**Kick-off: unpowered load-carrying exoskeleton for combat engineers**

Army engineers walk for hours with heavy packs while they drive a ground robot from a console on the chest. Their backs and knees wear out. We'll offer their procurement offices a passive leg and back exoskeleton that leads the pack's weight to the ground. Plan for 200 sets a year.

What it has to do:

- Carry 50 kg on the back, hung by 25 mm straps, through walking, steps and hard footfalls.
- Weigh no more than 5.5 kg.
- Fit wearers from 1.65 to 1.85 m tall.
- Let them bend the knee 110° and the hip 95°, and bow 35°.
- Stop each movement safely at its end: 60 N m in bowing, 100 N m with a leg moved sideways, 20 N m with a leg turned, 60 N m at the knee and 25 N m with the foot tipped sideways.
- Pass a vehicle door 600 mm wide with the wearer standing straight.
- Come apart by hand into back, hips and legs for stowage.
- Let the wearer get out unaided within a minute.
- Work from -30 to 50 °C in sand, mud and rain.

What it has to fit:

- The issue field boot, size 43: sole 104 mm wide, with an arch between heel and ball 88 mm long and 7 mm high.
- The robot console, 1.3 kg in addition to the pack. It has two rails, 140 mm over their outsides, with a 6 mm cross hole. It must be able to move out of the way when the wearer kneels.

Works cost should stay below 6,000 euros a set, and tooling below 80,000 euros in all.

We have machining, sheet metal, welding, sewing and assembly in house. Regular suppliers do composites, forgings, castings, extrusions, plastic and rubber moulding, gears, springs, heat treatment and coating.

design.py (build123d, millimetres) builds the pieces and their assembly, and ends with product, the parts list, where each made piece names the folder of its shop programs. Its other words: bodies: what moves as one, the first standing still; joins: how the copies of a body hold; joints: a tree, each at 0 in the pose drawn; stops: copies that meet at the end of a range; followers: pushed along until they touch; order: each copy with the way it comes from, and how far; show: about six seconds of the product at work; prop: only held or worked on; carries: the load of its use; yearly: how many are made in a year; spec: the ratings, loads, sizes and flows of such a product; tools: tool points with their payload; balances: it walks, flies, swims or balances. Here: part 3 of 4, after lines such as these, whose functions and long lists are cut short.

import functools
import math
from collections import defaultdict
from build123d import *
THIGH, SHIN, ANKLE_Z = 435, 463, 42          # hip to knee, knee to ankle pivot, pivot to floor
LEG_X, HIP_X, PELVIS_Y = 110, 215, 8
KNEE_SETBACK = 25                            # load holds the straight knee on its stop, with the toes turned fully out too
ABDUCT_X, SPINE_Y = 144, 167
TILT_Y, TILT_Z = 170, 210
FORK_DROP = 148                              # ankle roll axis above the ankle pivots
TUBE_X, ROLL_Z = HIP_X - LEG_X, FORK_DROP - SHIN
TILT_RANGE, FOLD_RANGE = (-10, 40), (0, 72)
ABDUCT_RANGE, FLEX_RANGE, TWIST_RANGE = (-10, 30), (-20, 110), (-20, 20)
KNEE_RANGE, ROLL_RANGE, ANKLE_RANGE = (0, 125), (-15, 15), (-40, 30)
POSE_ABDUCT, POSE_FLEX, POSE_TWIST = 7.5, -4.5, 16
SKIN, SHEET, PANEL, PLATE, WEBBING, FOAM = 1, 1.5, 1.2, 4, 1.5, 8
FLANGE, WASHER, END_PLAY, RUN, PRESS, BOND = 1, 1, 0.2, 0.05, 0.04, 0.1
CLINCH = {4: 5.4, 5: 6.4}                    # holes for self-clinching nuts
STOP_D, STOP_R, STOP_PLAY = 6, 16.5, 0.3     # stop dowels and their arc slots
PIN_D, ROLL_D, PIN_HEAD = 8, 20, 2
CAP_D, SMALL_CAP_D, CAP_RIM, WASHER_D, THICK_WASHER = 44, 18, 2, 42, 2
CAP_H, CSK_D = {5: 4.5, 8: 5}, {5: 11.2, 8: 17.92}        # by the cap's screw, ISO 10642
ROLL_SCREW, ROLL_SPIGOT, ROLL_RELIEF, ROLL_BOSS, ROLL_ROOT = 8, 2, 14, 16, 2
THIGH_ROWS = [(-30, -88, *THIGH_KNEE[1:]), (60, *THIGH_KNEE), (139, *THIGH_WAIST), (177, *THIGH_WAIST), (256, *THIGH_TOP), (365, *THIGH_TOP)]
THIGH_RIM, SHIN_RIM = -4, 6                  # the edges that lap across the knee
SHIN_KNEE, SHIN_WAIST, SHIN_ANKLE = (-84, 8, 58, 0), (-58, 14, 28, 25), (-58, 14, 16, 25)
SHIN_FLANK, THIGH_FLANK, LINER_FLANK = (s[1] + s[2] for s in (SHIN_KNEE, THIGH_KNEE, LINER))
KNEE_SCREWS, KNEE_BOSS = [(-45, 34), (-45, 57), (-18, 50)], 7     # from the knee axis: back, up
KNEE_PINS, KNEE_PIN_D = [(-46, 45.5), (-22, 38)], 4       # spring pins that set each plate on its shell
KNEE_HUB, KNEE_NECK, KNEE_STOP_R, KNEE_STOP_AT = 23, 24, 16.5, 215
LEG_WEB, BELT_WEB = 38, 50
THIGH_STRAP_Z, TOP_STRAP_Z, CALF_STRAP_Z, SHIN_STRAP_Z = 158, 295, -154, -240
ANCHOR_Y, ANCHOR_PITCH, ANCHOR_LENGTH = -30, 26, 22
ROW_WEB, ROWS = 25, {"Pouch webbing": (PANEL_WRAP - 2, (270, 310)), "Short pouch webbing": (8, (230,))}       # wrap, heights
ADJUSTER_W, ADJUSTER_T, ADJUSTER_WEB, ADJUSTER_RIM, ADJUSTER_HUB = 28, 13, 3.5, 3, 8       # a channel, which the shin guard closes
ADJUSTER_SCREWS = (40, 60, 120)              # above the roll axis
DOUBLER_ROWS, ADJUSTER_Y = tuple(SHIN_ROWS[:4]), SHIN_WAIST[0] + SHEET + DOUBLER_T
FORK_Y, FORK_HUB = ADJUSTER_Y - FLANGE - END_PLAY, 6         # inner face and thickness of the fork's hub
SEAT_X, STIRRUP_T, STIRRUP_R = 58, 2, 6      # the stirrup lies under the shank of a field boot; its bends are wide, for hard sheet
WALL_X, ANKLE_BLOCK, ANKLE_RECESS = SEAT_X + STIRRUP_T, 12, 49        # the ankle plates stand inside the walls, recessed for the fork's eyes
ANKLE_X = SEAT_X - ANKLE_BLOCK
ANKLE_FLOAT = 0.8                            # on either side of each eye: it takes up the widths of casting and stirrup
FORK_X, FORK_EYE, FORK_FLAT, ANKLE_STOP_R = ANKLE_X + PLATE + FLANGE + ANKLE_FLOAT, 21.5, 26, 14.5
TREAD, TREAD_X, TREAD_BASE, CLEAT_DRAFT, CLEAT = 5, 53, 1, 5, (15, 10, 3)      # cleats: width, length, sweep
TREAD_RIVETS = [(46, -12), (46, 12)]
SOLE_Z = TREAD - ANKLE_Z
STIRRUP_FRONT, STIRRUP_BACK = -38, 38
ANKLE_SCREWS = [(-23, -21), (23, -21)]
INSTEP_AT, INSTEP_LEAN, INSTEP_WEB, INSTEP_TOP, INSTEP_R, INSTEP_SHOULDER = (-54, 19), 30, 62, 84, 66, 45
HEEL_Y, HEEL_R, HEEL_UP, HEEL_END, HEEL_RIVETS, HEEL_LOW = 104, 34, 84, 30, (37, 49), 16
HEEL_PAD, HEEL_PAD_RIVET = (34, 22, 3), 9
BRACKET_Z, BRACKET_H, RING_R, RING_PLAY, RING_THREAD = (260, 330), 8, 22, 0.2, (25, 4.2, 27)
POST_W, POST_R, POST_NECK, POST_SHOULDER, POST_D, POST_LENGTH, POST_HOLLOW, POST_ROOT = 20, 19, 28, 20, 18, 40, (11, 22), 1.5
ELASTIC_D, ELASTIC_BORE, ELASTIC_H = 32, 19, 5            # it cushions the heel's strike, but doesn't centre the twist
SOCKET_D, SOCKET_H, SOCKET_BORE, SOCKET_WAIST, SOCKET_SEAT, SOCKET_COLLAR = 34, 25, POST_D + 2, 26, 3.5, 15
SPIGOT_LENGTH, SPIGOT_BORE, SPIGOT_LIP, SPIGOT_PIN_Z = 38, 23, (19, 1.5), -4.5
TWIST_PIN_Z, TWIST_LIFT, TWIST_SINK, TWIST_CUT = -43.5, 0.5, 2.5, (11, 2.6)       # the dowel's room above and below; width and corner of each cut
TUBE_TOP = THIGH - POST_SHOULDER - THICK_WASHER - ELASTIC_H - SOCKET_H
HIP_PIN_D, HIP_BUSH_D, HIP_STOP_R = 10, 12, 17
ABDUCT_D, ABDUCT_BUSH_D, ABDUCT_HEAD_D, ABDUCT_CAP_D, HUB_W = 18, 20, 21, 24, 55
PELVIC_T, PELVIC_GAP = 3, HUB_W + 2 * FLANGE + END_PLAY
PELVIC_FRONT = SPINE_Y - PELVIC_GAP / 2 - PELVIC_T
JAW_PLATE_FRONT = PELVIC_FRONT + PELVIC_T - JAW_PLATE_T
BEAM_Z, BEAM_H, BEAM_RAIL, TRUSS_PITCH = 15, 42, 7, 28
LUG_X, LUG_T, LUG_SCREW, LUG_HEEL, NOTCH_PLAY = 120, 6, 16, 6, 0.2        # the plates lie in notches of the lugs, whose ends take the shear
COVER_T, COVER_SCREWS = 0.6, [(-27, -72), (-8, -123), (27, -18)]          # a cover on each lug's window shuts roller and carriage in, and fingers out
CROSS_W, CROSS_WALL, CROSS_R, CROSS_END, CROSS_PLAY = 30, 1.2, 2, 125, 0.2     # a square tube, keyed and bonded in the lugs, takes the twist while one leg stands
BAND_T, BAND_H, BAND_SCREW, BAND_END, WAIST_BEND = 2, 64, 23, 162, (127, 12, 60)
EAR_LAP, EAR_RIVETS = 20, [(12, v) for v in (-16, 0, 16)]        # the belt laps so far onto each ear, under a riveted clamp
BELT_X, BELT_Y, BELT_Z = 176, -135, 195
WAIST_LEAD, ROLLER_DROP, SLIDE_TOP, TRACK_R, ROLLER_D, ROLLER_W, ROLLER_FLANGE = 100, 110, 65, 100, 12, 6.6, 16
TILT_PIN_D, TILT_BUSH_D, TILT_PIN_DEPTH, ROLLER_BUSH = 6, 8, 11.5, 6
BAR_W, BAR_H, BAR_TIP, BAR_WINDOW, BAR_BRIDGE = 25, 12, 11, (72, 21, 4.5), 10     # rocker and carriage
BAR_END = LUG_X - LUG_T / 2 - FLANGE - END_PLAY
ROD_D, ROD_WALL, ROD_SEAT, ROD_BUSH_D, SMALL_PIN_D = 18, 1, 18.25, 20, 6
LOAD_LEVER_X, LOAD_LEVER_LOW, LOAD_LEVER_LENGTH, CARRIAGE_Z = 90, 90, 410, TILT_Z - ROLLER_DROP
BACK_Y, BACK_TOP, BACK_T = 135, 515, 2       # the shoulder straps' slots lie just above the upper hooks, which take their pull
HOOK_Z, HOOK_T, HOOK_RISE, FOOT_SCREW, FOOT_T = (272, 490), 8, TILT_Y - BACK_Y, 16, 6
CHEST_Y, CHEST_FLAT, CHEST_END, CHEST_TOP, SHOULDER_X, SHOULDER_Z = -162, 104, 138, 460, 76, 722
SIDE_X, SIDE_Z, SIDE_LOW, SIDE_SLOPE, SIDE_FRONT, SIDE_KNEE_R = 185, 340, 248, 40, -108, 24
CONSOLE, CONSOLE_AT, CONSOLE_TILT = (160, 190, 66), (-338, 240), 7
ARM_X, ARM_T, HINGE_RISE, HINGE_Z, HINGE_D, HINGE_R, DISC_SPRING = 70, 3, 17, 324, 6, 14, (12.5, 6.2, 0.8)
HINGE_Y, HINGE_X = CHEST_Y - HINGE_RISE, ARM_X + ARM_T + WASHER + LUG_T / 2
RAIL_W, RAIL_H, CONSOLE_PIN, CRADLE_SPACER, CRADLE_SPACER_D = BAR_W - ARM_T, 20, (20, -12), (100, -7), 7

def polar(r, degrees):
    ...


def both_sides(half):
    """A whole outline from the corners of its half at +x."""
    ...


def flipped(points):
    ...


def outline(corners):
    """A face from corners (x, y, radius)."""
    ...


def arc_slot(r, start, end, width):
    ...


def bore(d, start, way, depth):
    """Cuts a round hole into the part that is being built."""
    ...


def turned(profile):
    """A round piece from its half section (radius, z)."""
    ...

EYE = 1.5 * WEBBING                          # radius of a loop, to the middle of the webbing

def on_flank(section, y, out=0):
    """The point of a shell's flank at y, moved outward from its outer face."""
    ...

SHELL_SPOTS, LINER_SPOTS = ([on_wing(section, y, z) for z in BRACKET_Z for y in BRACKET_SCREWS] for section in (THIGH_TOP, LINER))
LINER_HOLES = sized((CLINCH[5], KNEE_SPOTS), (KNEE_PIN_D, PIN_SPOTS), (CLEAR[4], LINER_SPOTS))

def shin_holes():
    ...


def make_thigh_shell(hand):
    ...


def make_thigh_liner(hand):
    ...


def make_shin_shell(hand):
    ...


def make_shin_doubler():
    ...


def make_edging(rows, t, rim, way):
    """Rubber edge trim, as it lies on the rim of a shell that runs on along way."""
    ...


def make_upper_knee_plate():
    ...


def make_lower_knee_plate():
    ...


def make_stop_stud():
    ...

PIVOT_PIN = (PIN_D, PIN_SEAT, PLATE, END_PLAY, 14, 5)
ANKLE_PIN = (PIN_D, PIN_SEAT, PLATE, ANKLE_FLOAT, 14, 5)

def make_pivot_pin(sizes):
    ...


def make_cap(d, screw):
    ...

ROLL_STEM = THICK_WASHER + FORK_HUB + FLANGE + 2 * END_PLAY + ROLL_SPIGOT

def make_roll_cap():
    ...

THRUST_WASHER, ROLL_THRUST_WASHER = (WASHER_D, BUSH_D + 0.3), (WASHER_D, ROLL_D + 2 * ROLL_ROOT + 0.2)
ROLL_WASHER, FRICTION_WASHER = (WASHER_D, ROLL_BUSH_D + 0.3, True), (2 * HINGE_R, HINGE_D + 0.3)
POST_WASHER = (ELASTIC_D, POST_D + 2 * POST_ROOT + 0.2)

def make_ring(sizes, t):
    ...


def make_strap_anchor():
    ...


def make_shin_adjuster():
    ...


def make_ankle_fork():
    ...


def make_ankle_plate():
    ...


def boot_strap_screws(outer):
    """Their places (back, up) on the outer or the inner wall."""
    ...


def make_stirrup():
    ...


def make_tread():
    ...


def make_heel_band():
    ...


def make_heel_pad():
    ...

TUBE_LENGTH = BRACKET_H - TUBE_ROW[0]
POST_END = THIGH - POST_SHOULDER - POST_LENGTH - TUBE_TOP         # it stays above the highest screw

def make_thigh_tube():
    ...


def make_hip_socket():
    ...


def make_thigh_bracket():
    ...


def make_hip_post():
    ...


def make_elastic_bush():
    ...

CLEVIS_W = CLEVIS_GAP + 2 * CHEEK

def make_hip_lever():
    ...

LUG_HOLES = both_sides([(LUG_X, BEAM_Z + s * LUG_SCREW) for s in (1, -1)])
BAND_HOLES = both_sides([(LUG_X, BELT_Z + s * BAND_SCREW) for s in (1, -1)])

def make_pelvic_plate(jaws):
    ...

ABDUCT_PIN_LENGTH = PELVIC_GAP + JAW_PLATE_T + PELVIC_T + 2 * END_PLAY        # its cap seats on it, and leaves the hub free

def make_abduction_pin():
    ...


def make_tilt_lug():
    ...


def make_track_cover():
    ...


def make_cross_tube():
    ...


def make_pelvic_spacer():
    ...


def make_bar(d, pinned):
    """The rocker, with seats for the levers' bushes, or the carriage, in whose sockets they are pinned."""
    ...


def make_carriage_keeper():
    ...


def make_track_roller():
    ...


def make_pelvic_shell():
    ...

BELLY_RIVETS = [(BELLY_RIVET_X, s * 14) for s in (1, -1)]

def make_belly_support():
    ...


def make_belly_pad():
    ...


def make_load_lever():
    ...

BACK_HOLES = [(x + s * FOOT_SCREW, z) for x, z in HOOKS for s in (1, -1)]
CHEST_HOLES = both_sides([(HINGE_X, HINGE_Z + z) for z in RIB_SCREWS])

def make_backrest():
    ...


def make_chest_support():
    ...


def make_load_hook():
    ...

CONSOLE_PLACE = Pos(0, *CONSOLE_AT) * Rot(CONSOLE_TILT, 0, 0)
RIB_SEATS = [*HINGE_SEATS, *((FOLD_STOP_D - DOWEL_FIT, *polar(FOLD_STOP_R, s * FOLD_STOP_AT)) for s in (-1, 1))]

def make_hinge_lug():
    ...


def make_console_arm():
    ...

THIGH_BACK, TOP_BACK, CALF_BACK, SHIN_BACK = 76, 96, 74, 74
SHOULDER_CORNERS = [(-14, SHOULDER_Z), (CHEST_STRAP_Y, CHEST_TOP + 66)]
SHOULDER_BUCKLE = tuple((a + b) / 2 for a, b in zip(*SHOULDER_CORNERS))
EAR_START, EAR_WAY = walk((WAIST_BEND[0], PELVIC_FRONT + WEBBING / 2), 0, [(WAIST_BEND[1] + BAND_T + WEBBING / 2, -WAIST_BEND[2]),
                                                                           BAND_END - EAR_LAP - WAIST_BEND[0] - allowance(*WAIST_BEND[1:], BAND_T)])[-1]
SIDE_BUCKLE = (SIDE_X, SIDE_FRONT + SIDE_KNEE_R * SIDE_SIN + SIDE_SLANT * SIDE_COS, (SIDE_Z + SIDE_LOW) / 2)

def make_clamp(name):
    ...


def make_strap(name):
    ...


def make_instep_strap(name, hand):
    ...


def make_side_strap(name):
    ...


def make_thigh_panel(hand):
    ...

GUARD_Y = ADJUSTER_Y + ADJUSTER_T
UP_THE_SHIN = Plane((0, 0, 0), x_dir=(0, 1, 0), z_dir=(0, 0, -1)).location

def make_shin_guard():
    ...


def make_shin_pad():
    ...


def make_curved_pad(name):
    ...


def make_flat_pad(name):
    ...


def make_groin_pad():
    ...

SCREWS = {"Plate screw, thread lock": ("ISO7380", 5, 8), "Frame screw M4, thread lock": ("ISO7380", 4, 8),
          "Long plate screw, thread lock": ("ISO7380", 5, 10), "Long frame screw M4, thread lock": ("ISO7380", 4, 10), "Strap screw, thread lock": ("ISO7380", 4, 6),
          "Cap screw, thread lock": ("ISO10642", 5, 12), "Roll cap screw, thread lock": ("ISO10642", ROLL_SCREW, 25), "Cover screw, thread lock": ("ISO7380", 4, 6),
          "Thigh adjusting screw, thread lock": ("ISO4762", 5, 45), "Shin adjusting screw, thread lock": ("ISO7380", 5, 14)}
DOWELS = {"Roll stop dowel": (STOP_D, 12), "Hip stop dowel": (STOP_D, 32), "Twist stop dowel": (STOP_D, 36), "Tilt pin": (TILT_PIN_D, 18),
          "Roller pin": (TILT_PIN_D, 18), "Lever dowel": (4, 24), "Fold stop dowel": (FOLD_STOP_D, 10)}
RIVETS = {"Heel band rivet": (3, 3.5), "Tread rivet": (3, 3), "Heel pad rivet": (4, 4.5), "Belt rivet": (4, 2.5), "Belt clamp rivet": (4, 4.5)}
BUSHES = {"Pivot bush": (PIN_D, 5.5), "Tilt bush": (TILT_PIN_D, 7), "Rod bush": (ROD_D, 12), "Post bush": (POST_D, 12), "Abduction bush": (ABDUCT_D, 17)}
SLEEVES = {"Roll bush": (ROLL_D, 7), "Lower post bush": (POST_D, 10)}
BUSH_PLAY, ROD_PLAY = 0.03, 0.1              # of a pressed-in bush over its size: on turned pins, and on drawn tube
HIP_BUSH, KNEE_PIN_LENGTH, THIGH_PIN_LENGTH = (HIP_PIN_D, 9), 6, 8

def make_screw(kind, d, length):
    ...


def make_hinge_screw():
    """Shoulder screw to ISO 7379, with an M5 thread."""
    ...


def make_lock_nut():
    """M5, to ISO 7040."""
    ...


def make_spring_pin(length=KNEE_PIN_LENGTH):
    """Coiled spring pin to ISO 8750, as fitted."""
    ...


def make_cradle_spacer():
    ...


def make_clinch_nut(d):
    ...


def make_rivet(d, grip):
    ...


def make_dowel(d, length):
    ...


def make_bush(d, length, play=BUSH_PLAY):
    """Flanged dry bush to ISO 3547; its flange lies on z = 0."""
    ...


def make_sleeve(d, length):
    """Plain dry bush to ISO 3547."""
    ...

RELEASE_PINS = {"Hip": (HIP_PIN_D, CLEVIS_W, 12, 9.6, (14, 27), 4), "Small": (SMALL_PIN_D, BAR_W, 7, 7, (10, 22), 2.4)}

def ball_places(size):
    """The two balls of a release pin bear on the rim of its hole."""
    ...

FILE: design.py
# Rows: height above the stirrup, toe, heel, half width
BOOT_SOLE, BOOT_GROOVES, BOOT_BEND_R = (-TREAD - STIRRUP_T, -176, 103, 52, 42), (-150, -130, -110, -90, -70, 62, 82), 127
BOOT_ROWS = [(14, -172, 100, 49), (28, -172, 101, 49), (41, -165, 101, 47), (54, -146, 100, 45), (67, -120, 99, 42), (84, -92, 97, 41), (101, -64, 95, 40),
             (120, -40, 92, 40), (144, -25, 91, 40), (180, -20, 93, 41), (226, -22, 96, 42)]


def boot_section(z, toe, heel, w, waist=40):
    half = [(0.44, 0.03), (0.82, 0.13), (1, 0.3), (min(waist / w, 0.99), 0.54), (min((waist - 2) / w, 0.9), 0.8), (0.56, 0.955)]
    points = [(0, 0), *half, (0, 1), *flipped(half[::-1])]
    return Wire(Edge.make_spline([(x * w, toe + y * (heel - toe), z) for x, y in points], periodic=True, parameters=list(range(len(points) + 1))))

@functools.cache
def boot_parts():
    """Foot and shaft."""
    floor, (top, toe, heel, w) = BOOT_SOLE[0], BOOT_ROWS[-1]
    with BuildPart() as part:
        add(Solid.make_loft([boot_section(*row) for row in BOOT_ROWS]))
        extrude(Face(boot_section(*BOOT_SOLE)), amount=BOOT_ROWS[0][0] + 1 - floor, dir=(0, 0, 1))
        with Locations(*((0, y, floor) for y in BOOT_GROOVES)):
            Box(3 * w, 7, 8, mode=Mode.SUBTRACT)
        with Locations((0, -4, floor)):      # the shank, between heel and ball
            Box(3 * w, STIRRUP_BACK - STIRRUP_FRONT + 12, -2 * floor, mode=Mode.SUBTRACT)
        extrude(Face(boot_section(60, toe + 7, heel - 9, w - 6)), amount=top, dir=(0, 0, 1), mode=Mode.SUBTRACT)
        with BuildSketch(Plane.YZ):
            with Locations((0, -SOLE_Z - STIRRUP_T)):
                add(arc_slot(BOOT_BEND_R, 30, 115, 0.2))
        extrude(amount=2 * w, both=True, mode=Mode.SUBTRACT)
    return part.solids().sort_by(Axis.Z)


def make_boot():
    return boot_parts()[0]


def make_boot_shaft():
    return boot_parts()[1]


# A ribbed body under the hood, and beside it a narrow screen housing that is canted outward
CONSOLE_FRONT = [(-80, 0, 6), (72, 0, 2), (72, 20, 2), (34, 39, 2), (28, CONSOLE[2] - 6, 16), (-80, CONSOLE[2] + 4, 8)]
HOUSING, HOUSING_PLACE, SCREEN = (66, 186, 30), Pos(56, 1, 26) * Rot(3, 0, 0) * Rot(0, 26, 0), (42, 150)
HOOD, HOOD_AT, AERIALS, AERIAL_LENGTH = (104, 186, 156), (-26, 0, CONSOLE[2] - 8), [(-56, 44), (40, 18)], 245


def make_console():
    length = CONSOLE[1]
    with BuildPart() as part:
        with BuildSketch(Plane.XZ):
            add(outline(CONSOLE_FRONT))
        extrude(amount=length / 2, both=True)
        chamfer(part.faces().sort_by(Axis.Y)[-1].edges(), 1.5)
        with Locations((-26, -length / 2, CONSOLE[2])):      # cooling ribs
            with GridLocations(11, 0, 9, 1):
                Box(5, 16, 24, mode=Mode.SUBTRACT)
        with Locations(HOUSING_PLACE):
            Box(*HOUSING, align=(Align.CENTER, Align.CENTER, Align.MIN), mode=Mode.SUBTRACT)
        with Locations(Pos(HOOD_AT) * Pos(0, 12, 0)):        # the hood's seat
            Box(CONSOLE[0], *HOOD[1:], align=(Align.CENTER, Align.CENTER, Align.MIN), mode=Mode.SUBTRACT)
        with Locations(*both_sides([(ARM_X - (RAIL_W + END_PLAY) / 2, CONSOLE_PIN[0], 0)])):      # its mounting rails
            Box(RAIL_W - END_PLAY, 100, RAIL_H, align=(Align.CENTER, Align.CENTER, Align.MAX))
        bore(SMALL_PIN_D + 0.1, (-ARM_X, *CONSOLE_PIN), (1, 0, 0), 2 * ARM_X)
    return part.part


def make_screen_housing():
    with BuildPart() as part:
        Box(*HOUSING, align=(Align.CENTER, Align.CENTER, Align.MIN))
        fillet(part.edges().filter_by(Axis.Z), 10)
        chamfer(part.edges().group_by(Axis.Z)[-1], 3)
        with Locations((0, 0, HOUSING[2])):
            Box(*SCREEN, 8, mode=Mode.SUBTRACT)
    return part.part


def make_console_screen():
    with BuildPart() as part:
        with Locations((0, 0, HOUSING[2] - 3)):
            Box(*SCREEN, 2)
    return part.part


def make_console_hood():
    w, length, h = HOOD
    front = 12 - length / 2
    with BuildPart() as part:
        with BuildSketch(Plane.YZ):
            add(outline([(front, 0, 0), (length / 2, 0, 0), (length / 2, 50, 8), (44, 58, 40), (front + 16, 116, 30), (front + 10, h, 0), (front, h, 0)]))
        extrude(amount=w / 2, both=True)
        with BuildSketch(Plane.YZ):
            add(outline([(front + 2, 0, 0), (length, 0, 0), (length, h, 0), (front + 2, h, 0)]))
        extrude(amount=w / 2 - 2, both=True, mode=Mode.SUBTRACT)
        with Locations((0, front - 2, h - 12)):              # its catch
            Box(12, 5, 22)
    return part.part


def make_aerial():
    return turned([(0, 0), (5, 0), (5, 40), (6, 41), (6, 60), (3.5, 66), (3, AERIAL_LENGTH), (0, AERIAL_LENGTH)])



def turn_about(point, axis, degrees):
    return Pos(*point) * Location((0, 0, 0), axis, degrees) * Pos(*(-Vector(point)))


def leg_frames(hand, pelvis):
    """Where the links of one leg stand, and the roll and flexion that lay its sole flat."""
    lever = pelvis * turn_about((hand * ABDUCT_X, 0, 0), (0, -hand, 0), POSE_ABDUCT)
    post = lever * Pos(hand * HIP_X, 0, 0) * Rot(-POSE_FLEX, 0, 0)
    thigh = post * Rot(0, 0, hand * POSE_TWIST) * Pos(-hand * TUBE_X, 0, -THIGH)
    up = (thigh.inverse() * Pos(thigh.position + Vector(0, 0, 1))).position
    roll, flex = math.degrees(math.atan2(up.X, up.Z)), math.degrees(math.asin(up.Y))
    fork = thigh * Pos(0, 0, ROLL_Z) * Rot(0, roll, 0)
    foot = fork * Pos(0, 0, -FORK_DROP) * Rot(-flex, 0, 0)
    return {"hip lever": lever, "hip post": post, "thigh": thigh, "shin": thigh, "fork": fork, "foot": foot}, hand * roll, flex


PELVIS = Pos(0, PELVIS_Y, ANKLE_Z - leg_frames(1, Location())[0]["foot"].position.Z)
SIDES = {"left": 1, "right": -1}
FRAMES = {"pelvis": PELVIS, "rocker": PELVIS * Pos(0, TILT_Y, TILT_Z), "back": PELVIS, "cradle": PELVIS, **{f"{side} roller": PELVIS for side in SIDES},
          **{f"{side} {link}": frame for side, hand in SIDES.items() for link, frame in leg_frames(hand, PELVIS)[0].items()}}
POSE_ROLL, POSE_ANKLE = leg_frames(1, PELVIS)[1:]


def point(body, p):
    return [round(v, 4) for v in (FRAMES[body] * Pos(*p)).position]


def direction(body, way):
    return [round(v, 6) for v in (FRAMES[body] * Pos(*way)).position - FRAMES[body].position]


# ======== Fitting: each copy's place, link and joins, in the order of assembly

PLACES, BODIES, JOINS, JOINTS, STOPS, FOLLOWERS = defaultdict(list), {body: [] for body in FRAMES}, [], [], [], []
X, Y, Z = Vector(1, 0, 0), Vector(0, 1, 0), Vector(0, 0, 1)
TURNED_OVER = Rot(0, 180, 0)


def facing(p, way):
    """A round part at p, with its z along way."""
    return Plane(p, z_dir=way).location


def beside(s, x, t, y=0, z=0):
    """A plate of thickness t, drawn as seen from the side, that lies outward of x on side s."""
    return Pos(x if s > 0 else -x - t, y, z) * Plane.YZ.location


def toward(s, y, z=0):
    """A sheet that stands across the body with its underside at y, and is thick toward s * y."""
    return Plane((0, y, z), x_dir=(-s, 0, 0), z_dir=(0, s, 0)).location


def stage(name):
    return {"group": name, "steps": []}


def copy(piece, body, place, *joins):
    """Places one copy on a link, and gives its name; joins are (other copy, kind)."""
    PLACES[piece].append(FRAMES[body] * place)
    name = f"{piece}-{len(PLACES[piece])}"
    BODIES[body].append(name)
    JOINS.extend([name, *join] for join in joins)
    return name


def fit(into, piece, body, place, *joins, way=None, travel=20):
    """One step: the copy comes along way, or else along its own z; webbing is "threaded"."""
    name = copy(piece, body, place, *joins)
    step = {"put": [name]}
    if way == "threaded":
        step["in_place"] = way
    elif into["steps"]:
        step.update({"from": direction(body, way or (place * Pos(Z)).position - place.position), "travel": travel})
    into["steps"].append(step)
    return name


def mount(into, group, body, way, travel):
    into["steps"] += [group, {"put": ["@" + group["group"]], **({"from": direction(body, way), "travel": travel} if into["steps"] else {})}]


def joint(name, on, moves, at, axis, limits, pose, low, high=None, **more):
    """A free joint that the wearer moves, between its stops; at and axis are given on the link that moves."""
    span = [round(v - pose, 2) for v in limits]
    JOINTS.append({"name": name, "type": "hinge", "on": on, "moves": moves, "at": point(moves, at), "axis": direction(moves, axis),
                   "range": span, **more})
    STOPS.extend({"joint": name, "at": v, "between": pair} for v, pair in zip(span, (low, high or low)))


def close_pivot(into, body, p, out, washer, cap, play=END_PLAY):
    """Thrust washer, cap and screw on the end of a pivot pin; p lies on the running plate's outer face."""
    for piece, rise in ((washer, 0), (cap, WASHER), ("Cap screw, thread lock", WASHER + CAP_H[5])):
        fit(into, piece, body, facing(Vector(p) + out * (play + rise), out))


def stop_stud(into, body, p, out):
    """A stud on a plate, screwed from p on its inner face."""
    stud = fit(into, "Stop stud", body, facing(Vector(p) + out * PLATE, out))
    fit(into, "Plate screw, thread lock", body, facing(p, -out))
    return stud


def fix_knee_plate(into, body, knee_plate, shells, s, flank, up):
    """The thigh's two skins take longer pins and screws than the shin's single one."""
    pin, length, screw = (("Thigh spring pin", THIGH_PIN_LENGTH, "Long plate screw, thread lock") if up > 0
                          else ("Knee spring pin", KNEE_PIN_LENGTH, "Plate screw, thread lock"))
    for y, z in KNEE_PINS:
        fit(into, pin, body, facing((s * (flank + PLATE - length), KNEE_SETBACK + y, up * z), s * X),
            *((name, "press") for name in (knee_plate, *shells)))
    for y, z in KNEE_SCREWS:
        fit(into, screw, body, facing((s * (flank + PLATE), KNEE_SETBACK + y, up * z), s * X))


def release_pin(into, size, body, place, holder):
    """A ball-lock pin goes in with its button pressed; then its balls spring out behind the holder."""
    fit(into, f"{size} release pin", body, place, travel=RELEASE_PINS[size][1] + 12)
    for ball in ball_places(size):           # they are captive in the pin as it is sold, and lock until its button is pressed
        fit(into, f"{size} pin ball", body, place * ball * Rot(0, 90, 0), (holder, "snap"), travel=RELEASE_PINS[size][-1])


def buckle_up(into, body, place, halves, middle, way, width, joins=((), ())):
    """Two halves of a strap and their buckle; middle is where they meet, way points outward."""
    names = [fit(into, piece, body, place * turn, *more, way="threaded") for (piece, turn), more in zip(halves, joins)]
    out = Vector(*way).normalized()
    at = Plane(Vector(middle) + out * EYE, x_dir=Z.cross(out), z_dir=out).location
    buckle = copy(f"Buckle {width}", body, place * at, *((name, "tie") for name in names))
    into["steps"].insert(len(into["steps"]) - 1, {"put": [buckle], "from": direction(body, (place * Pos(out)).position - place.position), "travel": 20})
    return names


def build_stirrup(side, hand):
    foot, group = f"{side} foot", stage(f"{side} stirrup")
    stirrup = fit(group, "Stirrup", foot, Pos(0, 0, SOLE_Z))
    for s in (1, -1):
        for y, up in boot_strap_screws(s == hand):
            fit(group, "Clinch nut M4", foot, facing((s * SEAT_X, y, SOLE_Z + up), -s * X), (stirrup, "press"))
    fit(group, "Tread", foot, Pos(0, 0, SOLE_Z), (stirrup, "glue"), way=-Z)
    for x, y in both_sides(TREAD_RIVETS):
        fit(group, "Tread rivet", foot, facing((x, y, SOLE_Z - TREAD_BASE), -Z))
    heel = stage(f"{side} heel band")
    fit(heel, "Heel band", foot, toward(-1, HEEL_Y + SHEET, SOLE_Z))
    fit(heel, "Heel pad", foot, toward(-1, HEEL_Y, SOLE_Z + HEEL_UP))
    for s in (1, -1):
        fit(heel, "Heel pad rivet", foot, facing((s * HEEL_PAD_RIVET, HEEL_Y + SHEET, SOLE_Z + HEEL_UP), Y))
    mount(group, heel, foot, Y, 50)
    for s in (1, -1):
        for y in HEEL_RIVETS:
            fit(group, "Heel band rivet", foot, facing((s * (WALL_X + SHEET), y, SOLE_Z + HEEL_LOW), s * X))
    return group, stirrup


def fit_foot(into, side, hand):
    """The stirrup goes onto the ankle plates. The instep band wears out, and is screwed on from outside."""
    foot, (shoe, stirrup) = f"{side} foot", build_stirrup(side, hand)
    seat = Pos(0, 0, SOLE_Z + STIRRUP_T)
    fit(into, "Boot shaft", f"{side} fork", FRAMES[f"{side} fork"].inverse() * FRAMES[foot] * seat, way=-Z, travel=220)
    fit(into, "Boot", foot, seat, (stirrup, "rests"), way=-Z, travel=220)
    mount(into, shoe, foot, Y / 8 - Z, 110)
    for s in (1, -1):
        for y, z in ANKLE_SCREWS:
            fit(into, "Plate screw, thread lock", foot, facing((s * WALL_X, y, z), s * X))
    for half, s in (("inner", -hand), ("outer", hand)):
        fit(into, f"{side.title()} {half} instep strap", foot, Pos(0, INSTEP_AT[0], SOLE_Z + INSTEP_AT[1]) * Rot(90 + INSTEP_LEAN, 90 - 90 * s, 0), way="threaded")
        fit(into, f"{half.title()} instep clamp", foot, beside(s, WALL_X + WEBBING, SKIN, INSTEP_AT[0], SOLE_Z + INSTEP_AT[1]) * Rot(0, 0, INSTEP_LEAN), way=s * X)
        for y, up in boot_strap_screws(s == hand):
            fit(into, "Strap screw, thread lock", foot, facing((s * (WALL_X + WEBBING + SKIN), y, SOLE_Z + up), s * X))


def build_ankle(side, hand):
    shin, fork, foot, group = f"{side} shin", f"{side} fork", f"{side} foot", stage(f"{side} ankle")
    face = ADJUSTER_Y
    adjuster = fit(group, "Shin adjuster", shin, toward(1, face, ROLL_Z))
    roll_stop = fit(group, "Roll stop dowel", shin, facing((0, face + 7, ROLL_Z + STOP_R), -Y), (adjuster, "press"))
    fit(group, "Roll washer", shin, toward(-1, face, ROLL_Z))
    arch = stage(f"{side} fork")
    yoke = fit(arch, "Ankle fork", fork, Location())
    fit(arch, "Roll bush", fork, facing((0, FORK_Y - FORK_HUB, 0), Y), (yoke, "press"))
    for s in (1, -1):
        fit(arch, "Pivot bush", fork, facing((s * FORK_X, 0, -FORK_DROP), -s * X), (yoke, "press"))
    mount(group, arch, fork, -Y, 20)
    under_cap = face + ROLL_SPIGOT - ROLL_STEM
    for piece, y in (("Roll thrust washer", under_cap + THICK_WASHER), ("Roll cap", under_cap), ("Roll cap screw, thread lock", under_cap - CAP_H[ROLL_SCREW])):
        fit(group, piece, shin, facing((0, y, ROLL_Z), -Y), travel=30)
    for s in (1, -1):
        bracket = stage(f"{side} ankle plate {s:+}")
        ankle_plate = fit(bracket, "Ankle plate", foot, Rot(0, 0, 90 - 90 * s) * beside(1, ANKLE_X, PLATE))
        fit(bracket, "Ankle pin", foot, facing((s * ANKLE_X, 0, 0), s * X), (ankle_plate, "press"), way=-s * X)
        ankle_stop = stop_stud(bracket, foot, (s * ANKLE_X, ANKLE_STOP_R, 0), s * X)
        mount(group, bracket, foot, -s * X, 20)
        close_pivot(group, foot, (s * (FORK_X + PLATE), 0, 0), s * X, "Ankle washer", "Small cap", ANKLE_FLOAT)
    joint(f"{side} ankle roll", shin, fork, (0, FORK_Y, 0), hand * Y, ROLL_RANGE, POSE_ROLL, [yoke, roll_stop], lifted=True)
    joint(f"{side} ankle flexion", fork, foot, (0, 0, 0), -X, ANKLE_RANGE, POSE_ANKLE, [ankle_stop, yoke], lifted=True)
    return group


def handed(spots, hand):
    return [[Vector(hand * v[0], *v[1:]) for v in spot] for spot in spots]


def clinch_nuts(group, body, shell, pierced, hand, depth):
    for size, d in CLINCH.items():
        for p, out in handed([spot for hole, *spot in pierced if hole == d], hand):
            fit(group, f"Clinch nut M{size}", body, facing(p - out * depth, -out), (shell, "press"))


def build_thigh(side, hand):
    thigh, group, lining = f"{side} thigh", stage(f"{side} thigh shell"), stage(f"{side} thigh liner")
    outer, inner = (Location(), TURNED_OVER)[::hand]
    shell = fit(group, f"{side.title()} thigh shell", thigh, Location())
    brackets = [fit(group, "Thigh bracket", thigh, Pos(0, 0, z) * outer, (shell, "glue"), way=Y, travel=130) for z in BRACKET_Z]
    for p, out in handed(SHELL_SPOTS, hand):
        fit(group, "Frame screw M4, thread lock", thigh, facing(p, out))
    liner = fit(lining, f"{side.title()} thigh liner", thigh, Location(), *((name, "glue") for name in (shell, *brackets)))
    clinch_nuts(lining, thigh, liner, LINER_HOLES, hand, 2 * SHEET + BOND)
    mount(group, lining, thigh, Y, 130)
    for p, out in handed(LINER_SPOTS, hand):                 # in the hollow of the nose a flat head stands on its rim
        fit(group, "Frame screw M4, thread lock", thigh, facing(p - out * (SHEET + 0.1 * (p.Y < 0)), -out))
    # Panel, rows, band and straps are sewn together flat, before they are bonded to the shell; here they go on one by one
    panel = fit(group, f"{side.title()} thigh panel", thigh, Location(), (shell, "glue"), way=-Y, travel=130)
    for name, (_, heights) in ROWS.items():
        for z in heights:
            fit(group, name, thigh, Pos(0, 0, z) * outer, (panel, "sew"), way=-Y, travel=130)
    band = fit(group, "Front thigh band", thigh, Pos(0, 0, THIGH_STRAP_Z), (shell, "glue"), way=-Y, travel=80)
    buckle_up(group, thigh, Pos(0, 0, THIGH_STRAP_Z), [("Thigh strap", outer), ("Thigh strap", inner)], (0, THIGH_BACK), (0, 1), LEG_WEB, [[(band, "sew")]] * 2)
    buckle_up(group, thigh, Pos(0, 0, TOP_STRAP_Z), [("Top strap", outer), ("Cuff strap", outer)], (0, TOP_BACK), (0, 1), LEG_WEB, [[(liner, "tie")], [(panel, "sew")]])
    fit(group, "Thigh edging", thigh, Location(), (shell, "glue"), way=-Z)
    fit(group, "Groin pad", thigh, Pos(0, 0, BRACKET_Z[1] + (BRACKET_H + FOAM) / 2) * outer * Pos(0, 0, -FOAM / 2), (brackets[1], "glue"), way=Z)
    fit(group, "Thigh pad", thigh, Pos(0, 0, TOP_STRAP_Z) * outer, (liner, "glue"), way=Y - hand * X / 4)      # hook-and-loop tape
    return group, (shell, liner)


def build_leg(side, hand):
    post, thigh, shin, leg = f"{side} hip post", f"{side} thigh", f"{side} shin", stage(f"{side} leg")
    outer, inner = (Location(), TURNED_OVER)[::hand]
    shin_shell = fit(leg, f"{side.title()} shin shell", shin, Location())
    clinch_nuts(leg, shin, shin_shell, shin_holes(), hand, SHEET)
    fit(leg, "Shin doubler", shin, Location(), (shin_shell, "glue"), way=Y, travel=80)
    fit(leg, "Shin edging", shin, Location(), (shin_shell, "glue"), way=Z + Y * 0.2)
    upper_plates = {}
    for s in (1, -1):
        lower, upper = stage(f"{side} lower knee plate {s:+}"), stage(f"{side} upper knee plate {s:+}")
        lower_plate = fit(lower, "Lower knee plate", shin, beside(s, SHIN_FLANK, PLATE, KNEE_SETBACK))
        fit(lower, "Pivot pin", shin, facing((s * SHIN_FLANK, KNEE_SETBACK, 0), s * X), (lower_plate, "press"), way=-s * X)
        y, z = polar(KNEE_STOP_R, KNEE_STOP_AT)
        knee_stop = stop_stud(lower, shin, (s * SHIN_FLANK, KNEE_SETBACK + y, z), s * X)
        mount(leg, lower, shin, s * X, 20)
        fix_knee_plate(leg, shin, lower_plate, [shin_shell], s, SHIN_FLANK, -1)
        upper_plate = upper_plates[s] = fit(upper, "Upper knee plate", thigh, beside(s, THIGH_FLANK, PLATE, KNEE_SETBACK))
        fit(upper, "Pivot bush", thigh, facing((s * THIGH_FLANK, KNEE_SETBACK, 0), -s * X), (upper_plate, "press"))
        mount(leg, upper, thigh, s * X, 20)
        close_pivot(leg, shin, (s * (THIGH_FLANK + PLATE), KNEE_SETBACK, 0), s * X, "Thrust washer", "Knee cap")
    box, skins = build_thigh(side, hand)
    mount(leg, box, thigh, -Y, 110)
    for s in (1, -1):
        fix_knee_plate(leg, thigh, upper_plates[s], skins, s, THIGH_FLANK, 1)

    socket, bushed, head = stage(f"{side} thigh tube"), stage(f"{side} hip socket"), stage(f"{side} hip post")
    on_tube = lambda z: Pos(hand * TUBE_X, 0, TUBE_TOP + z)
    tube = fit(socket, "Thigh tube", thigh, on_tube(0))
    collar = fit(bushed, "Hip socket", thigh, on_tube(0), (tube, "glue"))
    fit(bushed, "Lower post bush", thigh, on_tube(POST_END), (collar, "press"), travel=40)
    fit(bushed, "Post bush", thigh, on_tube(SOCKET_H - FLANGE), (collar, "press"))
    mount(socket, bushed, thigh, Z, 45)
    for s in (1, -1):
        fit(socket, "Socket spring pin", thigh, on_tube(SPIGOT_PIN_Z) * facing((s * (SOCKET_BORE / 2 + END_PLAY), 0, 0), s * X), (tube, "press"), (collar, "press"))
    fit(socket, "Elastic bush", thigh, on_tube(SOCKET_H))
    fit(socket, "Post washer", thigh, on_tube(SOCKET_H + ELASTIC_H))
    eye = fit(head, "Hip post", post, Location())
    for s in (1, -1):
        fit(head, "Hip bush", post, facing((s * POST_W / 2, 0, 0), s * X), (eye, "press"))
    mount(socket, head, post, Z, 65)
    twist_stop = fit(socket, "Twist stop dowel", post, facing((0, -DOWELS["Twist stop dowel"][1] / 2, TWIST_PIN_Z), Y), (eye, "press"), travel=40)
    fit(socket, "Thigh tube plug", thigh, facing((hand * TUBE_X, 0, TUBE_TOP - TUBE_LENGTH), -Z), (tube, "press"))
    mount(leg, socket, thigh, Z, 180)
    for z in BRACKET_Z:
        fit(leg, "Thigh adjusting screw, thread lock", thigh, facing((hand * TUBE_X, RING_R, z), Y), travel=50)

    joint(f"{side} thigh twist", post, thigh, (hand * TUBE_X, 0, TUBE_TOP + SOCKET_COLLAR), hand * Z, TWIST_RANGE, POSE_TWIST, [collar, twist_stop], lifted=True)
    joint(f"{side} knee", thigh, shin, (0, KNEE_SETBACK, 0), X, KNEE_RANGE, 0, [knee_stop, upper_plate], lifted=True)
    mount(leg, build_ankle(side, hand), shin, -Z, 220)
    for z in ADJUSTER_SCREWS:
        fit(leg, "Shin adjusting screw, thread lock", shin, facing((0, SHIN_WAIST[0], ROLL_Z + z), -Y))
        fit(leg, "Lock nut", shin, facing((0, ADJUSTER_Y + ADJUSTER_WEB, ROLL_Z + z), Y))

    buckle_up(leg, shin, Pos(0, 0, SHIN_STRAP_Z), [("Shin strap", outer), ("Shin strap", inner)], (0, SHIN_BACK), (0, 1), LEG_WEB, [[(shin_shell, "tie")]] * 2)
    buckle_up(leg, shin, Pos(0, 0, CALF_STRAP_Z), [("Outer calf strap", outer), ("Inner calf strap", inner)], (0, CALF_BACK), (0, 1), LEG_WEB, [[], [(shin_shell, "tie")]])
    out, along = (Vector(*polar(1, a - SHIN_WAIST[3])) for a in (0, 90))
    anchor = Pos(0, 0, CALF_STRAP_Z) * outer * Plane(on_flank(SHIN_WAIST, ANCHOR_Y, WEBBING), x_dir=along, z_dir=out).location
    fit(leg, "Strap anchor", shin, anchor)
    for s in (1, -1):
        fit(leg, "Strap screw, thread lock", shin, anchor * Pos(0, s * ANCHOR_PITCH / 2, SHEET))
    lining = stage(f"{side} shin pad")       # it is pulled off to reach the nuts
    guard = fit(lining, "Shin guard", shin, toward(1, GUARD_Y + SKIN) * UP_THE_SHIN)
    fit(lining, "Shin pad", shin, toward(1, GUARD_Y + SKIN), (guard, "glue"), (shin_shell, "glue"))       # hook-and-loop tape on the shell
    mount(leg, lining, shin, Y, 40)
    return leg, eye


def build_rocker():
    """Rocker, carriage and cross tube go into one lug, and the other lug closes them in."""
    group, rocking, rolling, lugs, rollers = stage("rocker"), stage("rocker bar"), stage("carriage"), {}, {}
    rocker = fit(rocking, "Rocker", "rocker", Location())
    carriage = fit(rolling, "Carriage", "back", Pos(0, TILT_Y, CARRIAGE_Z))
    fit(rolling, "Carriage keeper", "back", Pos(0, TILT_Y, CARRIAGE_Z - BAR_H / 2), (carriage, "glue"))
    for side, s in SIDES.items():
        fit(rocking, "Rod bush", "rocker", Pos(s * LOAD_LEVER_X, 0, BAR_H / 2), (rocker, "press"))
        fit(rocking, "Tilt pin", "rocker", facing((s * (BAR_END - TILT_PIN_DEPTH), 0, 0), s * X), (rocker, "press"))
        fit(rolling, "Roller pin", "back", facing((s * (BAR_END - TILT_PIN_DEPTH), TILT_Y, CARRIAGE_Z), s * X), (carriage, "press"))
        wheel, place = stage(f"{side} roller"), facing((s * (BAR_END + END_PLAY / 2), TILT_Y, CARRIAGE_Z), s * X)
        rollers[s] = fit(wheel, "Track roller", f"{side} roller", place)
        fit(wheel, "Roller bush", f"{side} roller", place * Pos(0, 0, (ROLLER_W - ROLLER_BUSH) / 2), (rollers[s], "press"))
        mount(rolling, wheel, "back", s * X, 20)
    mount(rolling, rocking, "rocker", Z, 20)
    cross = fit(group, "Cross tube", "pelvis", Pos(0, SPINE_Y, BEAM_Z) * Plane.YZ.location)
    fit(group, "Pelvic spacer", "pelvis", beside(1, -PELVIC_T / 2, PELVIC_T, SPINE_Y, BEAM_Z), (cross, "glue"), travel=CROSS_END + 10)
    for s in (1, -1):
        cheek = stage(f"tilt lug {s:+}")
        lugs[s] = fit(cheek, "Tilt lug", "pelvis", beside(s, LUG_X - LUG_T / 2, LUG_T, TILT_Y, TILT_Z), (cross, "glue"))
        fit(cheek, "Tilt bush", "pelvis", facing((s * (LUG_X - LUG_T / 2), TILT_Y, TILT_Z), -s * X), (lugs[s], "press"))
        fit(cheek, "Track cover", "pelvis", beside(s, LUG_X + LUG_T / 2, COVER_T, TILT_Y, TILT_Z), way=s * X)
        for y, z in COVER_SCREWS:
            fit(cheek, "Cover screw, thread lock", "pelvis", facing((s * (LUG_X + LUG_T / 2 + COVER_T), TILT_Y + y, TILT_Z + z), s * X))
        mount(group, cheek, "pelvis", s * X, 20)
        if s > 0:
            mount(group, rolling, "pelvis", -X, 20)
    joint("back tilt", "pelvis", "rocker", (0, 0, 0), X, TILT_RANGE, 0, [rollers[1], lugs[1]])      # the wearer's trunk holds it upright
    JOINTS.append({"name": "back slide", "type": "slide", "on": "rocker", "moves": "back", "at": point("rocker", (LOAD_LEVER_X, 0, 0)), "axis": [0, 0, 1],
                   "range": [0, SLIDE_TOP]})
    JOINTS.extend({"name": f"{side} roller", "type": "hinge", "on": "back", "moves": f"{side} roller", "at": point("back", (s * LUG_X, TILT_Y, CARRIAGE_Z)),
                   "axis": [1, 0, 0]} for side, s in SIDES.items())
    STOPS.append({"joint": "back slide", "at": SLIDE_TOP, "between": [rollers[1], lugs[1]]})
    FOLLOWERS.append({"joint": "back slide", "between": [rollers[1], lugs[1]], "toward": -1})
    return group, carriage


def build_pelvis(into):
    rear, hips = SPINE_Y + PELVIC_GAP / 2 + PELVIC_T, {}
    front = fit(into, "Pelvic plate", "pelvis", toward(1, JAW_PLATE_FRONT))
    for side, hand in SIDES.items():
        body = f"{side} hip lever"
        group = stage(body)
        lever = fit(group, "Hip lever", body, Pos(hand * ABDUCT_X, SPINE_Y, 0) * Rot(0, 90 - 90 * hand, 0))
        for s in (1, -1):
            fit(group, "Abduction bush", body, facing((hand * ABDUCT_X, SPINE_Y + s * HUB_W / 2, 0), s * Y), (lever, "press"))
        stop = fit(group, "Hip stop dowel", body, facing((hand * (HIP_X - 16), HIP_STOP_R, 0), hand * X), (lever, "press"), travel=40)
        mount(into, group, body, hand * X, 60)
        fit(into, "Abduction pin", "pelvis", facing((hand * ABDUCT_X, JAW_PLATE_FRONT, 0), Y), (front, "press"), way=-Y, travel=70)
        other = next(name for name in SIDES if name != side)
        joint(f"{side} hip abduction", "pelvis", body, (hand * ABDUCT_X, SPINE_Y, 0), -hand * Y, ABDUCT_RANGE, POSE_ABDUCT, [lever, front],
              lifted=True, after={f"{other} hip abduction": 15})         # a leg swings inward only where the other makes room
        hips[side] = lever, stop
    rocker, carriage = build_rocker()
    mount(into, rocker, "pelvis", Y, 30)
    fit(into, "Rear pelvic plate", "pelvis", toward(1, rear - PELVIC_T))
    for x, z in LUG_HOLES:
        fit(into, "Frame screw M4, thread lock", "pelvis", facing((x, rear, z), Y))
        fit(into, "Long frame screw M4, thread lock", "pelvis", facing((x, JAW_PLATE_FRONT, z), -Y))
    for x in (ABDUCT_X, -ABDUCT_X):
        fit(into, "Abduction cap", "pelvis", facing((x, JAW_PLATE_FRONT + ABDUCT_PIN_LENGTH, 0), Y))
        fit(into, "Cap screw, thread lock", "pelvis", facing((x, JAW_PLATE_FRONT + ABDUCT_PIN_LENGTH + CAP_H[5], 0), Y))
    shell = fit(into, "Pelvic shell", "pelvis", toward(-1, PELVIC_FRONT), travel=40)
    for x, z in BAND_HOLES:
        fit(into, "Frame screw M4, thread lock", "pelvis", facing((x, PELVIC_FRONT - BAND_T, z), -Y))
    for y, z, under in ((PELVIC_FRONT - BAND_T, BELT_Z, shell), (JAW_PLATE_FRONT, BEAM_Z, front)):
        fit(into, "Waist pad", "pelvis", toward(-1, y, z), (under, "glue"), travel=30)       # hook-and-loop tape
    return hips, carriage


def build_chest():
    """The chest support, and the console's cradle on its hinges: each nut is drawn up until its disc spring presses with about 600 N."""
    chest, cradle, washers, arms, stops = stage("chest support"), stage("cradle"), [], [], []
    support = fit(chest, "Chest support", "back", toward(1, CHEST_Y))
    on_hinge = lambda s, x, way: facing((s * x, HINGE_Y, HINGE_Z), way * s * X)
    fit(cradle, "Cradle spacer", "cradle", CONSOLE_PLACE * facing((0, *CRADLE_SPACER), X))
    for s in (1, -1):
        arms.append(fit(cradle, "Console arm", "cradle", beside(s, ARM_X, ARM_T, HINGE_Y, HINGE_Z), way=s * X))
        fit(cradle, "Frame screw M4, thread lock", "cradle", CONSOLE_PLACE * facing((s * (ARM_X + ARM_T), *CRADLE_SPACER), s * X))
        fit(cradle, "Disc spring", "back", on_hinge(s, ARM_X, -1))
        fit(cradle, "Hinge screw", "back", on_hinge(s, ARM_X - DISC_SPRING[2], -1), travel=25)
        washers.append(fit(cradle, "Friction washer", "back", on_hinge(s, ARM_X + ARM_T, 1)))
        rib = stage(f"hinge lug {s:+}")
        lug = fit(rib, "Hinge lug", "back", beside(s, HINGE_X - LUG_T / 2, LUG_T, HINGE_Y, HINGE_Z))
        for _, y, z in RIB_SEATS[1:]:
            stops.append(fit(rib, "Fold stop dowel", "back", facing((s * (HINGE_X + LUG_T / 2), HINGE_Y + y, HINGE_Z + z), -s * X), (lug, "press")))
        mount(cradle, rib, "back", s * X, 20)
        fit(cradle, "Lock nut", "back", on_hinge(s, HINGE_X + LUG_T / 2, 1))
    mount(chest, cradle, "back", -Y, 20)
    for x, z in CHEST_HOLES:
        fit(chest, "Frame screw M4, thread lock", "back", facing((x, CHEST_Y + PANEL, z), Y))
    fit(chest, "Chest pad", "back", toward(1, CHEST_Y + PANEL, 332), (support, "glue"))       # hook-and-loop tape
    joint("console fold", "back", "cradle", (ARM_X, HINGE_Y, HINGE_Z), -X, FOLD_RANGE, 0, [arms[0], stops[0]], [arms[0], stops[1]], holds_by=[washers[0], arms[0]])
    return chest, support

def build_back(into, carriage):
    back, levers = stage("backrest"), {}
    backrest = fit(back, "Backrest", "back", toward(-1, BACK_Y))
    for s in (-1, 1):
        x, upright = s * LOAD_LEVER_X, stage(f"load lever {s:+}")
        levers[s] = fit(upright, "Load lever", "back", Pos(x, TILT_Y, LOAD_LEVER_LOW))
        for z in HOOK_Z:                     # only the upper one is dowelled, where the lever isn't bent
            hook = fit(upright, "Load hook", "back", Pos(x, TILT_Y, z - HOOK_T / 2), (levers[s], "glue"), travel=LOAD_LEVER_LOW + LOAD_LEVER_LENGTH + 10 - z)
        fit(upright, "Lever dowel", "back", facing((x, TILT_Y - DOWELS["Lever dowel"][1] / 2, HOOK_Z[1]), Y), (hook, "press"), travel=30)
        for z, way in ((LOAD_LEVER_LOW, -Z), (LOAD_LEVER_LOW + LOAD_LEVER_LENGTH, Z)):
            fit(upright, "Rod plug", "back", facing((x, TILT_Y, z), way), (levers[s], "press"))
        mount(back, upright, "back", Y, 20)
    for x, z in BACK_HOLES:
        fit(back, "Frame screw M4, thread lock", "back", facing((x, BACK_Y - BACK_T, z), -Y))
    for s in (1, -1):
        fit(back, "Back pad", "back", Pos(s * LOAD_LEVER_X, 0, 0) * toward(-1, BACK_Y - BACK_T, sum(HOOK_Z) / 2), (backrest, "glue"))        # hook-and-loop tape
    mount(into, back, "back", Z, 140)
    for s in (1, -1):
        release_pin(into, "Small", "back", facing((s * LOAD_LEVER_X, TILT_Y + BAR_W / 2, CARRIAGE_Z), Y), carriage)
    chest, support = build_chest()
    run = Vector(SHOULDER_CORNERS[0]) - Vector(SHOULDER_CORNERS[1])
    for s in (1, -1):
        place = Pos(s * SHOULDER_X, 0, 0) * Plane.YZ.location
        strap, _ = buckle_up(into, "back", place, [("Shoulder strap", Location()), ("Chest strap", Location())], SHOULDER_BUCKLE, (-run.Y, run.X), LEG_WEB,
                             [[(backrest, "tie")], [(support, "tie")]])
        fit(into, "Shoulder pad", "back", place, (strap, "glue"), way=-Z)       # hook-and-loop tape
        if s > 0:                            # it is held in place while its first strap is threaded
            into["steps"][-2:-2] = [chest, {"put": ["@" + chest["group"]], "from": [0, -1, 0], "travel": 30}]
        slant = Pos(0, *SIDE_BUCKLE[1:]) * Rot(-SIDE_SLOPE, 0, 0)
        halves = [(f"{'Left' if s > 0 else 'Right'} {half} side strap", slant.inverse() * Pos(0, 0, z) * Rot(0, 90 - 90 * s, 0)) for half, z in (("rear", SIDE_LOW), ("front", SIDE_Z))]
        buckle_up(into, "back", slant, halves, (s * SIDE_X, 0), (s, 0), LEG_WEB, [[(levers[s], "tie")], [(support, "tie")]])


def build_belt(into):
    buckle_up(into, "pelvis", Pos(0, 0, BELT_Z), [("Left waist belt", Location()), ("Right waist belt", TURNED_OVER)], (0, BELT_Y), (0, -1), BELT_WEB)
    along, out = (Vector(*polar(1, EAR_WAY + a)) for a in (0, 90))
    for side in (Location(), TURNED_OVER):
        clamp = Pos(0, 0, BELT_Z) * side * Plane(EAR_START + out * WEBBING / 2, x_dir=along, z_dir=out).location
        fit(into, "Belt clamp", "pelvis", clamp)
        for spot in EAR_RIVETS:
            fit(into, "Belt clamp rivet", "pelvis", clamp * Pos(*spot, SKIN))
    support = fit(into, "Belly support", "pelvis", toward(1, BELT_Y + WEBBING / 2, BELT_Z))
    for x, v in BELLY_RIVETS:
        fit(into, "Belt rivet", "pelvis", facing((x, BELT_Y + WEBBING / 2 + SKIN, BELT_Z + v), Y))
    fit(into, "Belly pad", "pelvis", toward(1, BELT_Y + WEBBING / 2 + SKIN, BELT_Z), (support, "glue"))      # hook-and-loop tape


def load_console(into):
    parts = [("Console", Location()), ("Console screen housing", HOUSING_PLACE), ("Console screen", HOUSING_PLACE), ("Console hood", Pos(HOOD_AT)),
             *(("Console aerial", facing((x, -CONSOLE[1] / 2, z), -Y)) for x, z in AERIALS)]
    names = [copy(piece, "cradle", CONSOLE_PLACE * place) for piece, place in parts]
    into["steps"].append({"put": names, "from": direction("cradle", Z.rotate(Axis.X, CONSOLE_TILT)), "travel": 40})
    for s in (1, -1):
        release_pin(into, "Small", "cradle", CONSOLE_PLACE * facing((s * (ARM_X + ARM_T), *CONSOLE_PIN), s * X), names[0])


def build_frame():
    frame = stage("frame")
    hips, carriage = build_pelvis(frame)
    build_back(frame, carriage)
    build_belt(frame)
    for side, hand in SIDES.items():
        (lever, stop), post = hips[side], f"{side} hip post"
        at = len(JOINTS)
        leg, eye = build_leg(side, hand)
        # At full flexion the knee passes the console only with the cradle folded up
        joint(f"{side} hip flexion", f"{side} hip lever", post, (0, 0, 0), -X, FLEX_RANGE, POSE_FLEX, [eye, stop], lifted=True,
              after={f"{side} thigh twist": -POSE_TWIST, "console fold": FOLD_RANGE[1]})
        JOINTS.insert(at, JOINTS.pop())
        mount(frame, leg, f"{side} hip lever", -Y, 45)
        release_pin(frame, "Hip", f"{side} hip lever", facing((hand * (HIP_X + CLEVIS_W / 2), 0, 0), hand * X), lever)
        fit_foot(frame, side, hand)
    load_console(frame)
    return frame["steps"]


ORDER = build_frame()


def copies(piece, shape):
    return [place * shape for place in PLACES[piece]]


if __name__ == "__main__":
    assembly = Compound(children=[
        *copies("Pelvic plate", make_pelvic_plate(True)),  # Pelvic plate
        *copies("Rear pelvic plate", make_pelvic_plate(False)),  # Rear pelvic plate
        *copies("Abduction cap", make_cap(ABDUCT_CAP_D, 5)),  # Abduction cap
        *copies("Abduction pin", make_abduction_pin()),  # Abduction pin
        *copies("Tilt lug", make_tilt_lug()),  # Tilt lug
        *copies("Track cover", make_track_cover()),  # Track cover
        *copies("Cross tube", make_cross_tube()),  # Cross tube
        *copies("Pelvic spacer", make_pelvic_spacer()),  # Pelvic spacer
        *copies("Pelvic shell", make_pelvic_shell()),  # Pelvic shell
        *copies("Waist pad", make_flat_pad("Waist pad")),  # Waist pad
        *copies("Belly support", make_belly_support()),  # Belly support
        *copies("Rocker", make_bar(ROD_BUSH_D, False)),  # Rocker
        *copies("Carriage", make_bar(ROD_SEAT, True)),  # Carriage
        *copies("Carriage keeper", make_carriage_keeper()),  # Carriage keeper
        *copies("Track roller", make_track_roller()),  # Track roller
        *copies("Load lever", make_load_lever()),  # Load lever
        *copies("Backrest", make_backrest()),  # Backrest
        *copies("Load hook", make_load_hook()),  # Load hook
        *copies("Hinge lug", make_hinge_lug()),  # Hinge lug
        *copies("Friction washer", make_ring(FRICTION_WASHER, WASHER)),  # Friction washer
        *copies("Chest support", make_chest_support()),  # Chest support
        *copies("Console arm", make_console_arm()),  # Console arm
        *copies("Hip lever", make_hip_lever()),  # Hip lever
        *copies("Hip post", make_hip_post()),  # Hip post
        *copies("Post washer", make_ring(POST_WASHER, THICK_WASHER)),  # Post washer
        *copies("Hip socket", make_hip_socket()),  # Hip socket
        *copies("Elastic bush", make_elastic_bush()),  # Elastic bush
        *copies("Thigh tube", make_thigh_tube()),  # Thigh tube
        *copies("Thigh bracket", make_thigh_bracket()),  # Thigh bracket
        *copies("Left thigh shell", make_thigh_shell(1)),  # Left thigh shell
        *copies("Right thigh shell", make_thigh_shell(-1)),  # Right thigh shell
        *copies("Left thigh liner", make_thigh_liner(1)),  # Left thigh liner
        *copies("Right thigh liner", make_thigh_liner(-1)),  # Right thigh liner
        *copies("Left shin shell", make_shin_shell(1)),  # Left shin shell
        *copies("Right shin shell", make_shin_shell(-1)),  # Right shin shell
        *copies("Shin doubler", make_shin_doubler()),  # Shin doubler
        *copies("Upper knee plate", make_upper_knee_plate()),  # Upper knee plate
        *copies("Lower knee plate", make_lower_knee_plate()),  # Lower knee plate
        *copies("Pivot pin", make_pivot_pin(PIVOT_PIN)),  # Pivot pin
        *copies("Ankle pin", make_pivot_pin(ANKLE_PIN)),  # Ankle pin
        *copies("Stop stud", make_stop_stud()),  # Stop stud
        *copies("Thrust washer", make_ring(THRUST_WASHER, WASHER)),  # Thrust washer
        *copies("Roll washer", make_ring(ROLL_WASHER, FLANGE)),  # Roll washer
        *copies("Roll thrust washer", make_ring(ROLL_THRUST_WASHER, THICK_WASHER)),  # Roll thrust washer
        *copies("Knee cap", make_cap(CAP_D, 5)),  # Knee cap
        *copies("Roll cap", make_roll_cap()),  # Roll cap
        *copies("Small cap", make_cap(SMALL_CAP_D, 5)),  # Small cap
        *copies("Strap anchor", make_strap_anchor()),  # Strap anchor
        *copies("Shin adjuster", make_shin_adjuster()),  # Shin adjuster
        *copies("Ankle fork", make_ankle_fork()),  # Ankle fork
        *copies("Ankle plate", make_ankle_plate()),  # Ankle plate
        *copies("Stirrup", make_stirrup()),  # Stirrup
        *copies("Tread", make_tread()),  # Tread
        *copies("Heel band", make_heel_band()),  # Heel band
        *copies("Heel pad", make_heel_pad()),  # Heel pad
        *copies("Thigh strap", make_strap("Thigh strap")),  # Thigh strap
        *copies("Top strap", make_strap("Top strap")),  # Top strap
        *copies("Outer calf strap", make_strap("Outer calf strap")),  # Outer calf strap
        *copies("Inner calf strap", make_strap("Inner calf strap")),  # Inner calf strap
        *copies("Shin strap", make_strap("Shin strap")),  # Shin strap
        *copies("Left outer instep strap", make_instep_strap("Outer instep strap", 1)),  # Left outer instep strap
        *copies("Right outer instep strap", make_instep_strap("Outer instep strap", -1)),  # Right outer instep strap
        *copies("Left inner instep strap", make_instep_strap("Inner instep strap", 1)),  # Left inner instep strap
        *copies("Right inner instep strap", make_instep_strap("Inner instep strap", -1)),  # Right inner instep strap
        *copies("Left waist belt", make_strap("Left waist belt")),  # Left waist belt
        *copies("Right waist belt", make_strap("Right waist belt")),  # Right waist belt
        *copies("Shoulder strap", make_strap("Shoulder strap")),  # Shoulder strap
        *copies("Chest strap", make_strap("Chest strap")),  # Chest strap
        *copies("Left rear side strap", make_side_strap("Left rear side strap")),  # Left rear side strap
        *copies("Left front side strap", make_side_strap("Left front side strap")),  # Left front side strap
        *copies("Right rear side strap", make_side_strap("Right rear side strap")),  # Right rear side strap
        *copies("Right front side strap", make_side_strap("Right front side strap")),  # Right front side strap
        *copies("Pouch webbing", make_strap("Pouch webbing")),  # Pouch webbing
        *copies("Short pouch webbing", make_strap("Short pouch webbing")),  # Short pouch webbing
        *copies("Front thigh band", make_strap("Front thigh band")),  # Front thigh band
        *copies("Shin guard", make_shin_guard()),  # Shin guard
        *copies("Shin pad", make_shin_pad()),  # Shin pad
        *copies("Shoulder pad", make_curved_pad("Shoulder pad")),  # Shoulder pad
        *copies("Back pad", make_flat_pad("Back pad")),  # Back pad
        *copies("Chest pad", make_flat_pad("Chest pad")),  # Chest pad
        *copies("Belly pad", make_belly_pad()),  # Belly pad
        *copies("Thigh pad", make_curved_pad("Thigh pad")),  # Thigh pad
        *copies("Groin pad", make_groin_pad()),  # Groin pad
        *copies("Left thigh panel", make_thigh_panel(1)),  # Left thigh panel
        *copies("Right thigh panel", make_thigh_panel(-1)),  # Right thigh panel
        *copies("Cuff strap", make_strap("Cuff strap")),  # Cuff strap
        *copies("Outer instep clamp", make_clamp("Outer instep clamp")),  # Outer instep clamp
        *copies("Inner instep clamp", make_clamp("Inner instep clamp")),  # Inner instep clamp
        *copies("Belt clamp", make_clamp("Belt clamp")),  # Belt clamp
        *copies("Plate screw, thread lock", make_screw(*SCREWS["Plate screw, thread lock"])),  # Plate screw, thread lock
        *copies("Frame screw M4, thread lock", make_screw(*SCREWS["Frame screw M4, thread lock"])),  # Frame screw M4, thread lock
        *copies("Long plate screw, thread lock", make_screw(*SCREWS["Long plate screw, thread lock"])),  # Long plate screw, thread lock
        *copies("Long frame screw M4, thread lock", make_screw(*SCREWS["Long frame screw M4, thread lock"])),  # Long frame screw M4, thread lock
        *copies("Strap screw, thread lock", make_screw(*SCREWS["Strap screw, thread lock"])),  # Strap screw, thread lock
        *copies("Cover screw, thread lock", make_screw(*SCREWS["Cover screw, thread lock"])),  # Cover screw, thread lock
        *copies("Cap screw, thread lock", make_screw(*SCREWS["Cap screw, thread lock"])),  # Cap screw, thread lock
        *copies("Roll cap screw, thread lock", make_screw(*SCREWS["Roll cap screw, thread lock"])),  # Roll cap screw, thread lock
        *copies("Thigh adjusting screw, thread lock", make_screw(*SCREWS["Thigh adjusting screw, thread lock"])),  # Thigh adjusting screw, thread lock
        *copies("Shin adjusting screw, thread lock", make_screw(*SCREWS["Shin adjusting screw, thread lock"])),  # Shin adjusting screw, thread lock
        *copies("Roll stop dowel", make_dowel(*DOWELS["Roll stop dowel"])),  # Roll stop dowel
        *copies("Hip stop dowel", make_dowel(*DOWELS["Hip stop dowel"])),  # Hip stop dowel
        *copies("Twist stop dowel", make_dowel(*DOWELS["Twist stop dowel"])),  # Twist stop dowel
        *copies("Fold stop dowel", make_dowel(*DOWELS["Fold stop dowel"])),  # Fold stop dowel
        *copies("Tilt pin", make_dowel(*DOWELS["Tilt pin"])),  # Tilt pin
        *copies("Lever dowel", make_dowel(*DOWELS["Lever dowel"])),  # Lever dowel
        *copies("Roller pin", make_dowel(*DOWELS["Roller pin"])),  # Roller pin
        *copies("Knee spring pin", make_spring_pin()),  # Knee spring pin
        *copies("Thigh spring pin", make_spring_pin(THIGH_PIN_LENGTH)),  # Thigh spring pin
        *copies("Socket spring pin", make_spring_pin()),  # Socket spring pin
        *copies("Heel band rivet", make_rivet(*RIVETS["Heel band rivet"])),  # Heel band rivet
        *copies("Tread rivet", make_rivet(*RIVETS["Tread rivet"])),  # Tread rivet
        *copies("Heel pad rivet", make_rivet(*RIVETS["Heel pad rivet"])),  # Heel pad rivet
        *copies("Belt rivet", make_rivet(*RIVETS["Belt rivet"])),  # Belt rivet
        *copies("Belt clamp rivet", make_rivet(*RIVETS["Belt clamp rivet"])),  # Belt clamp rivet
        *copies("Pivot bush", make_bush(*BUSHES["Pivot bush"])),  # Pivot bush
        *copies("Tilt bush", make_bush(*BUSHES["Tilt bush"])),  # Tilt bush
        *copies("Roller bush", make_sleeve(TILT_PIN_D, ROLLER_BUSH)),  # Roller bush
        *copies("Hip bush", make_bush(*HIP_BUSH)),  # Hip bush
        *copies("Roll bush", make_sleeve(*SLEEVES["Roll bush"])),  # Roll bush
        *copies("Abduction bush", make_bush(*BUSHES["Abduction bush"])),  # Abduction bush
        *copies("Post bush", make_bush(*BUSHES["Post bush"])),  # Post bush
        *copies("Lower post bush", make_sleeve(*SLEEVES["Lower post bush"])),  # Lower post bush
        *copies("Rod bush", make_bush(*BUSHES["Rod bush"], ROD_PLAY)),  # Rod bush
        *copies("Clinch nut M4", make_clinch_nut(4)),  # Clinch nut M4
        *copies("Clinch nut M5", make_clinch_nut(5)),  # Clinch nut M5
        *copies("Ankle washer", make_ring((SMALL_CAP_D, PIN_D + 0.2), WASHER)),  # Ankle washer
        *copies("Lock nut", make_lock_nut()),  # Lock nut
        *copies("Hinge screw", make_hinge_screw()),  # Hinge screw
        *copies("Disc spring", make_ring(DISC_SPRING[:2], DISC_SPRING[2])),  # Disc spring
        *copies("Cradle spacer", make_cradle_spacer()),  # Cradle spacer
        *copies("Thigh edging", make_edging(THIGH_ROWS, SHEET, THIGH_RIM, 1)),  # Thigh edging
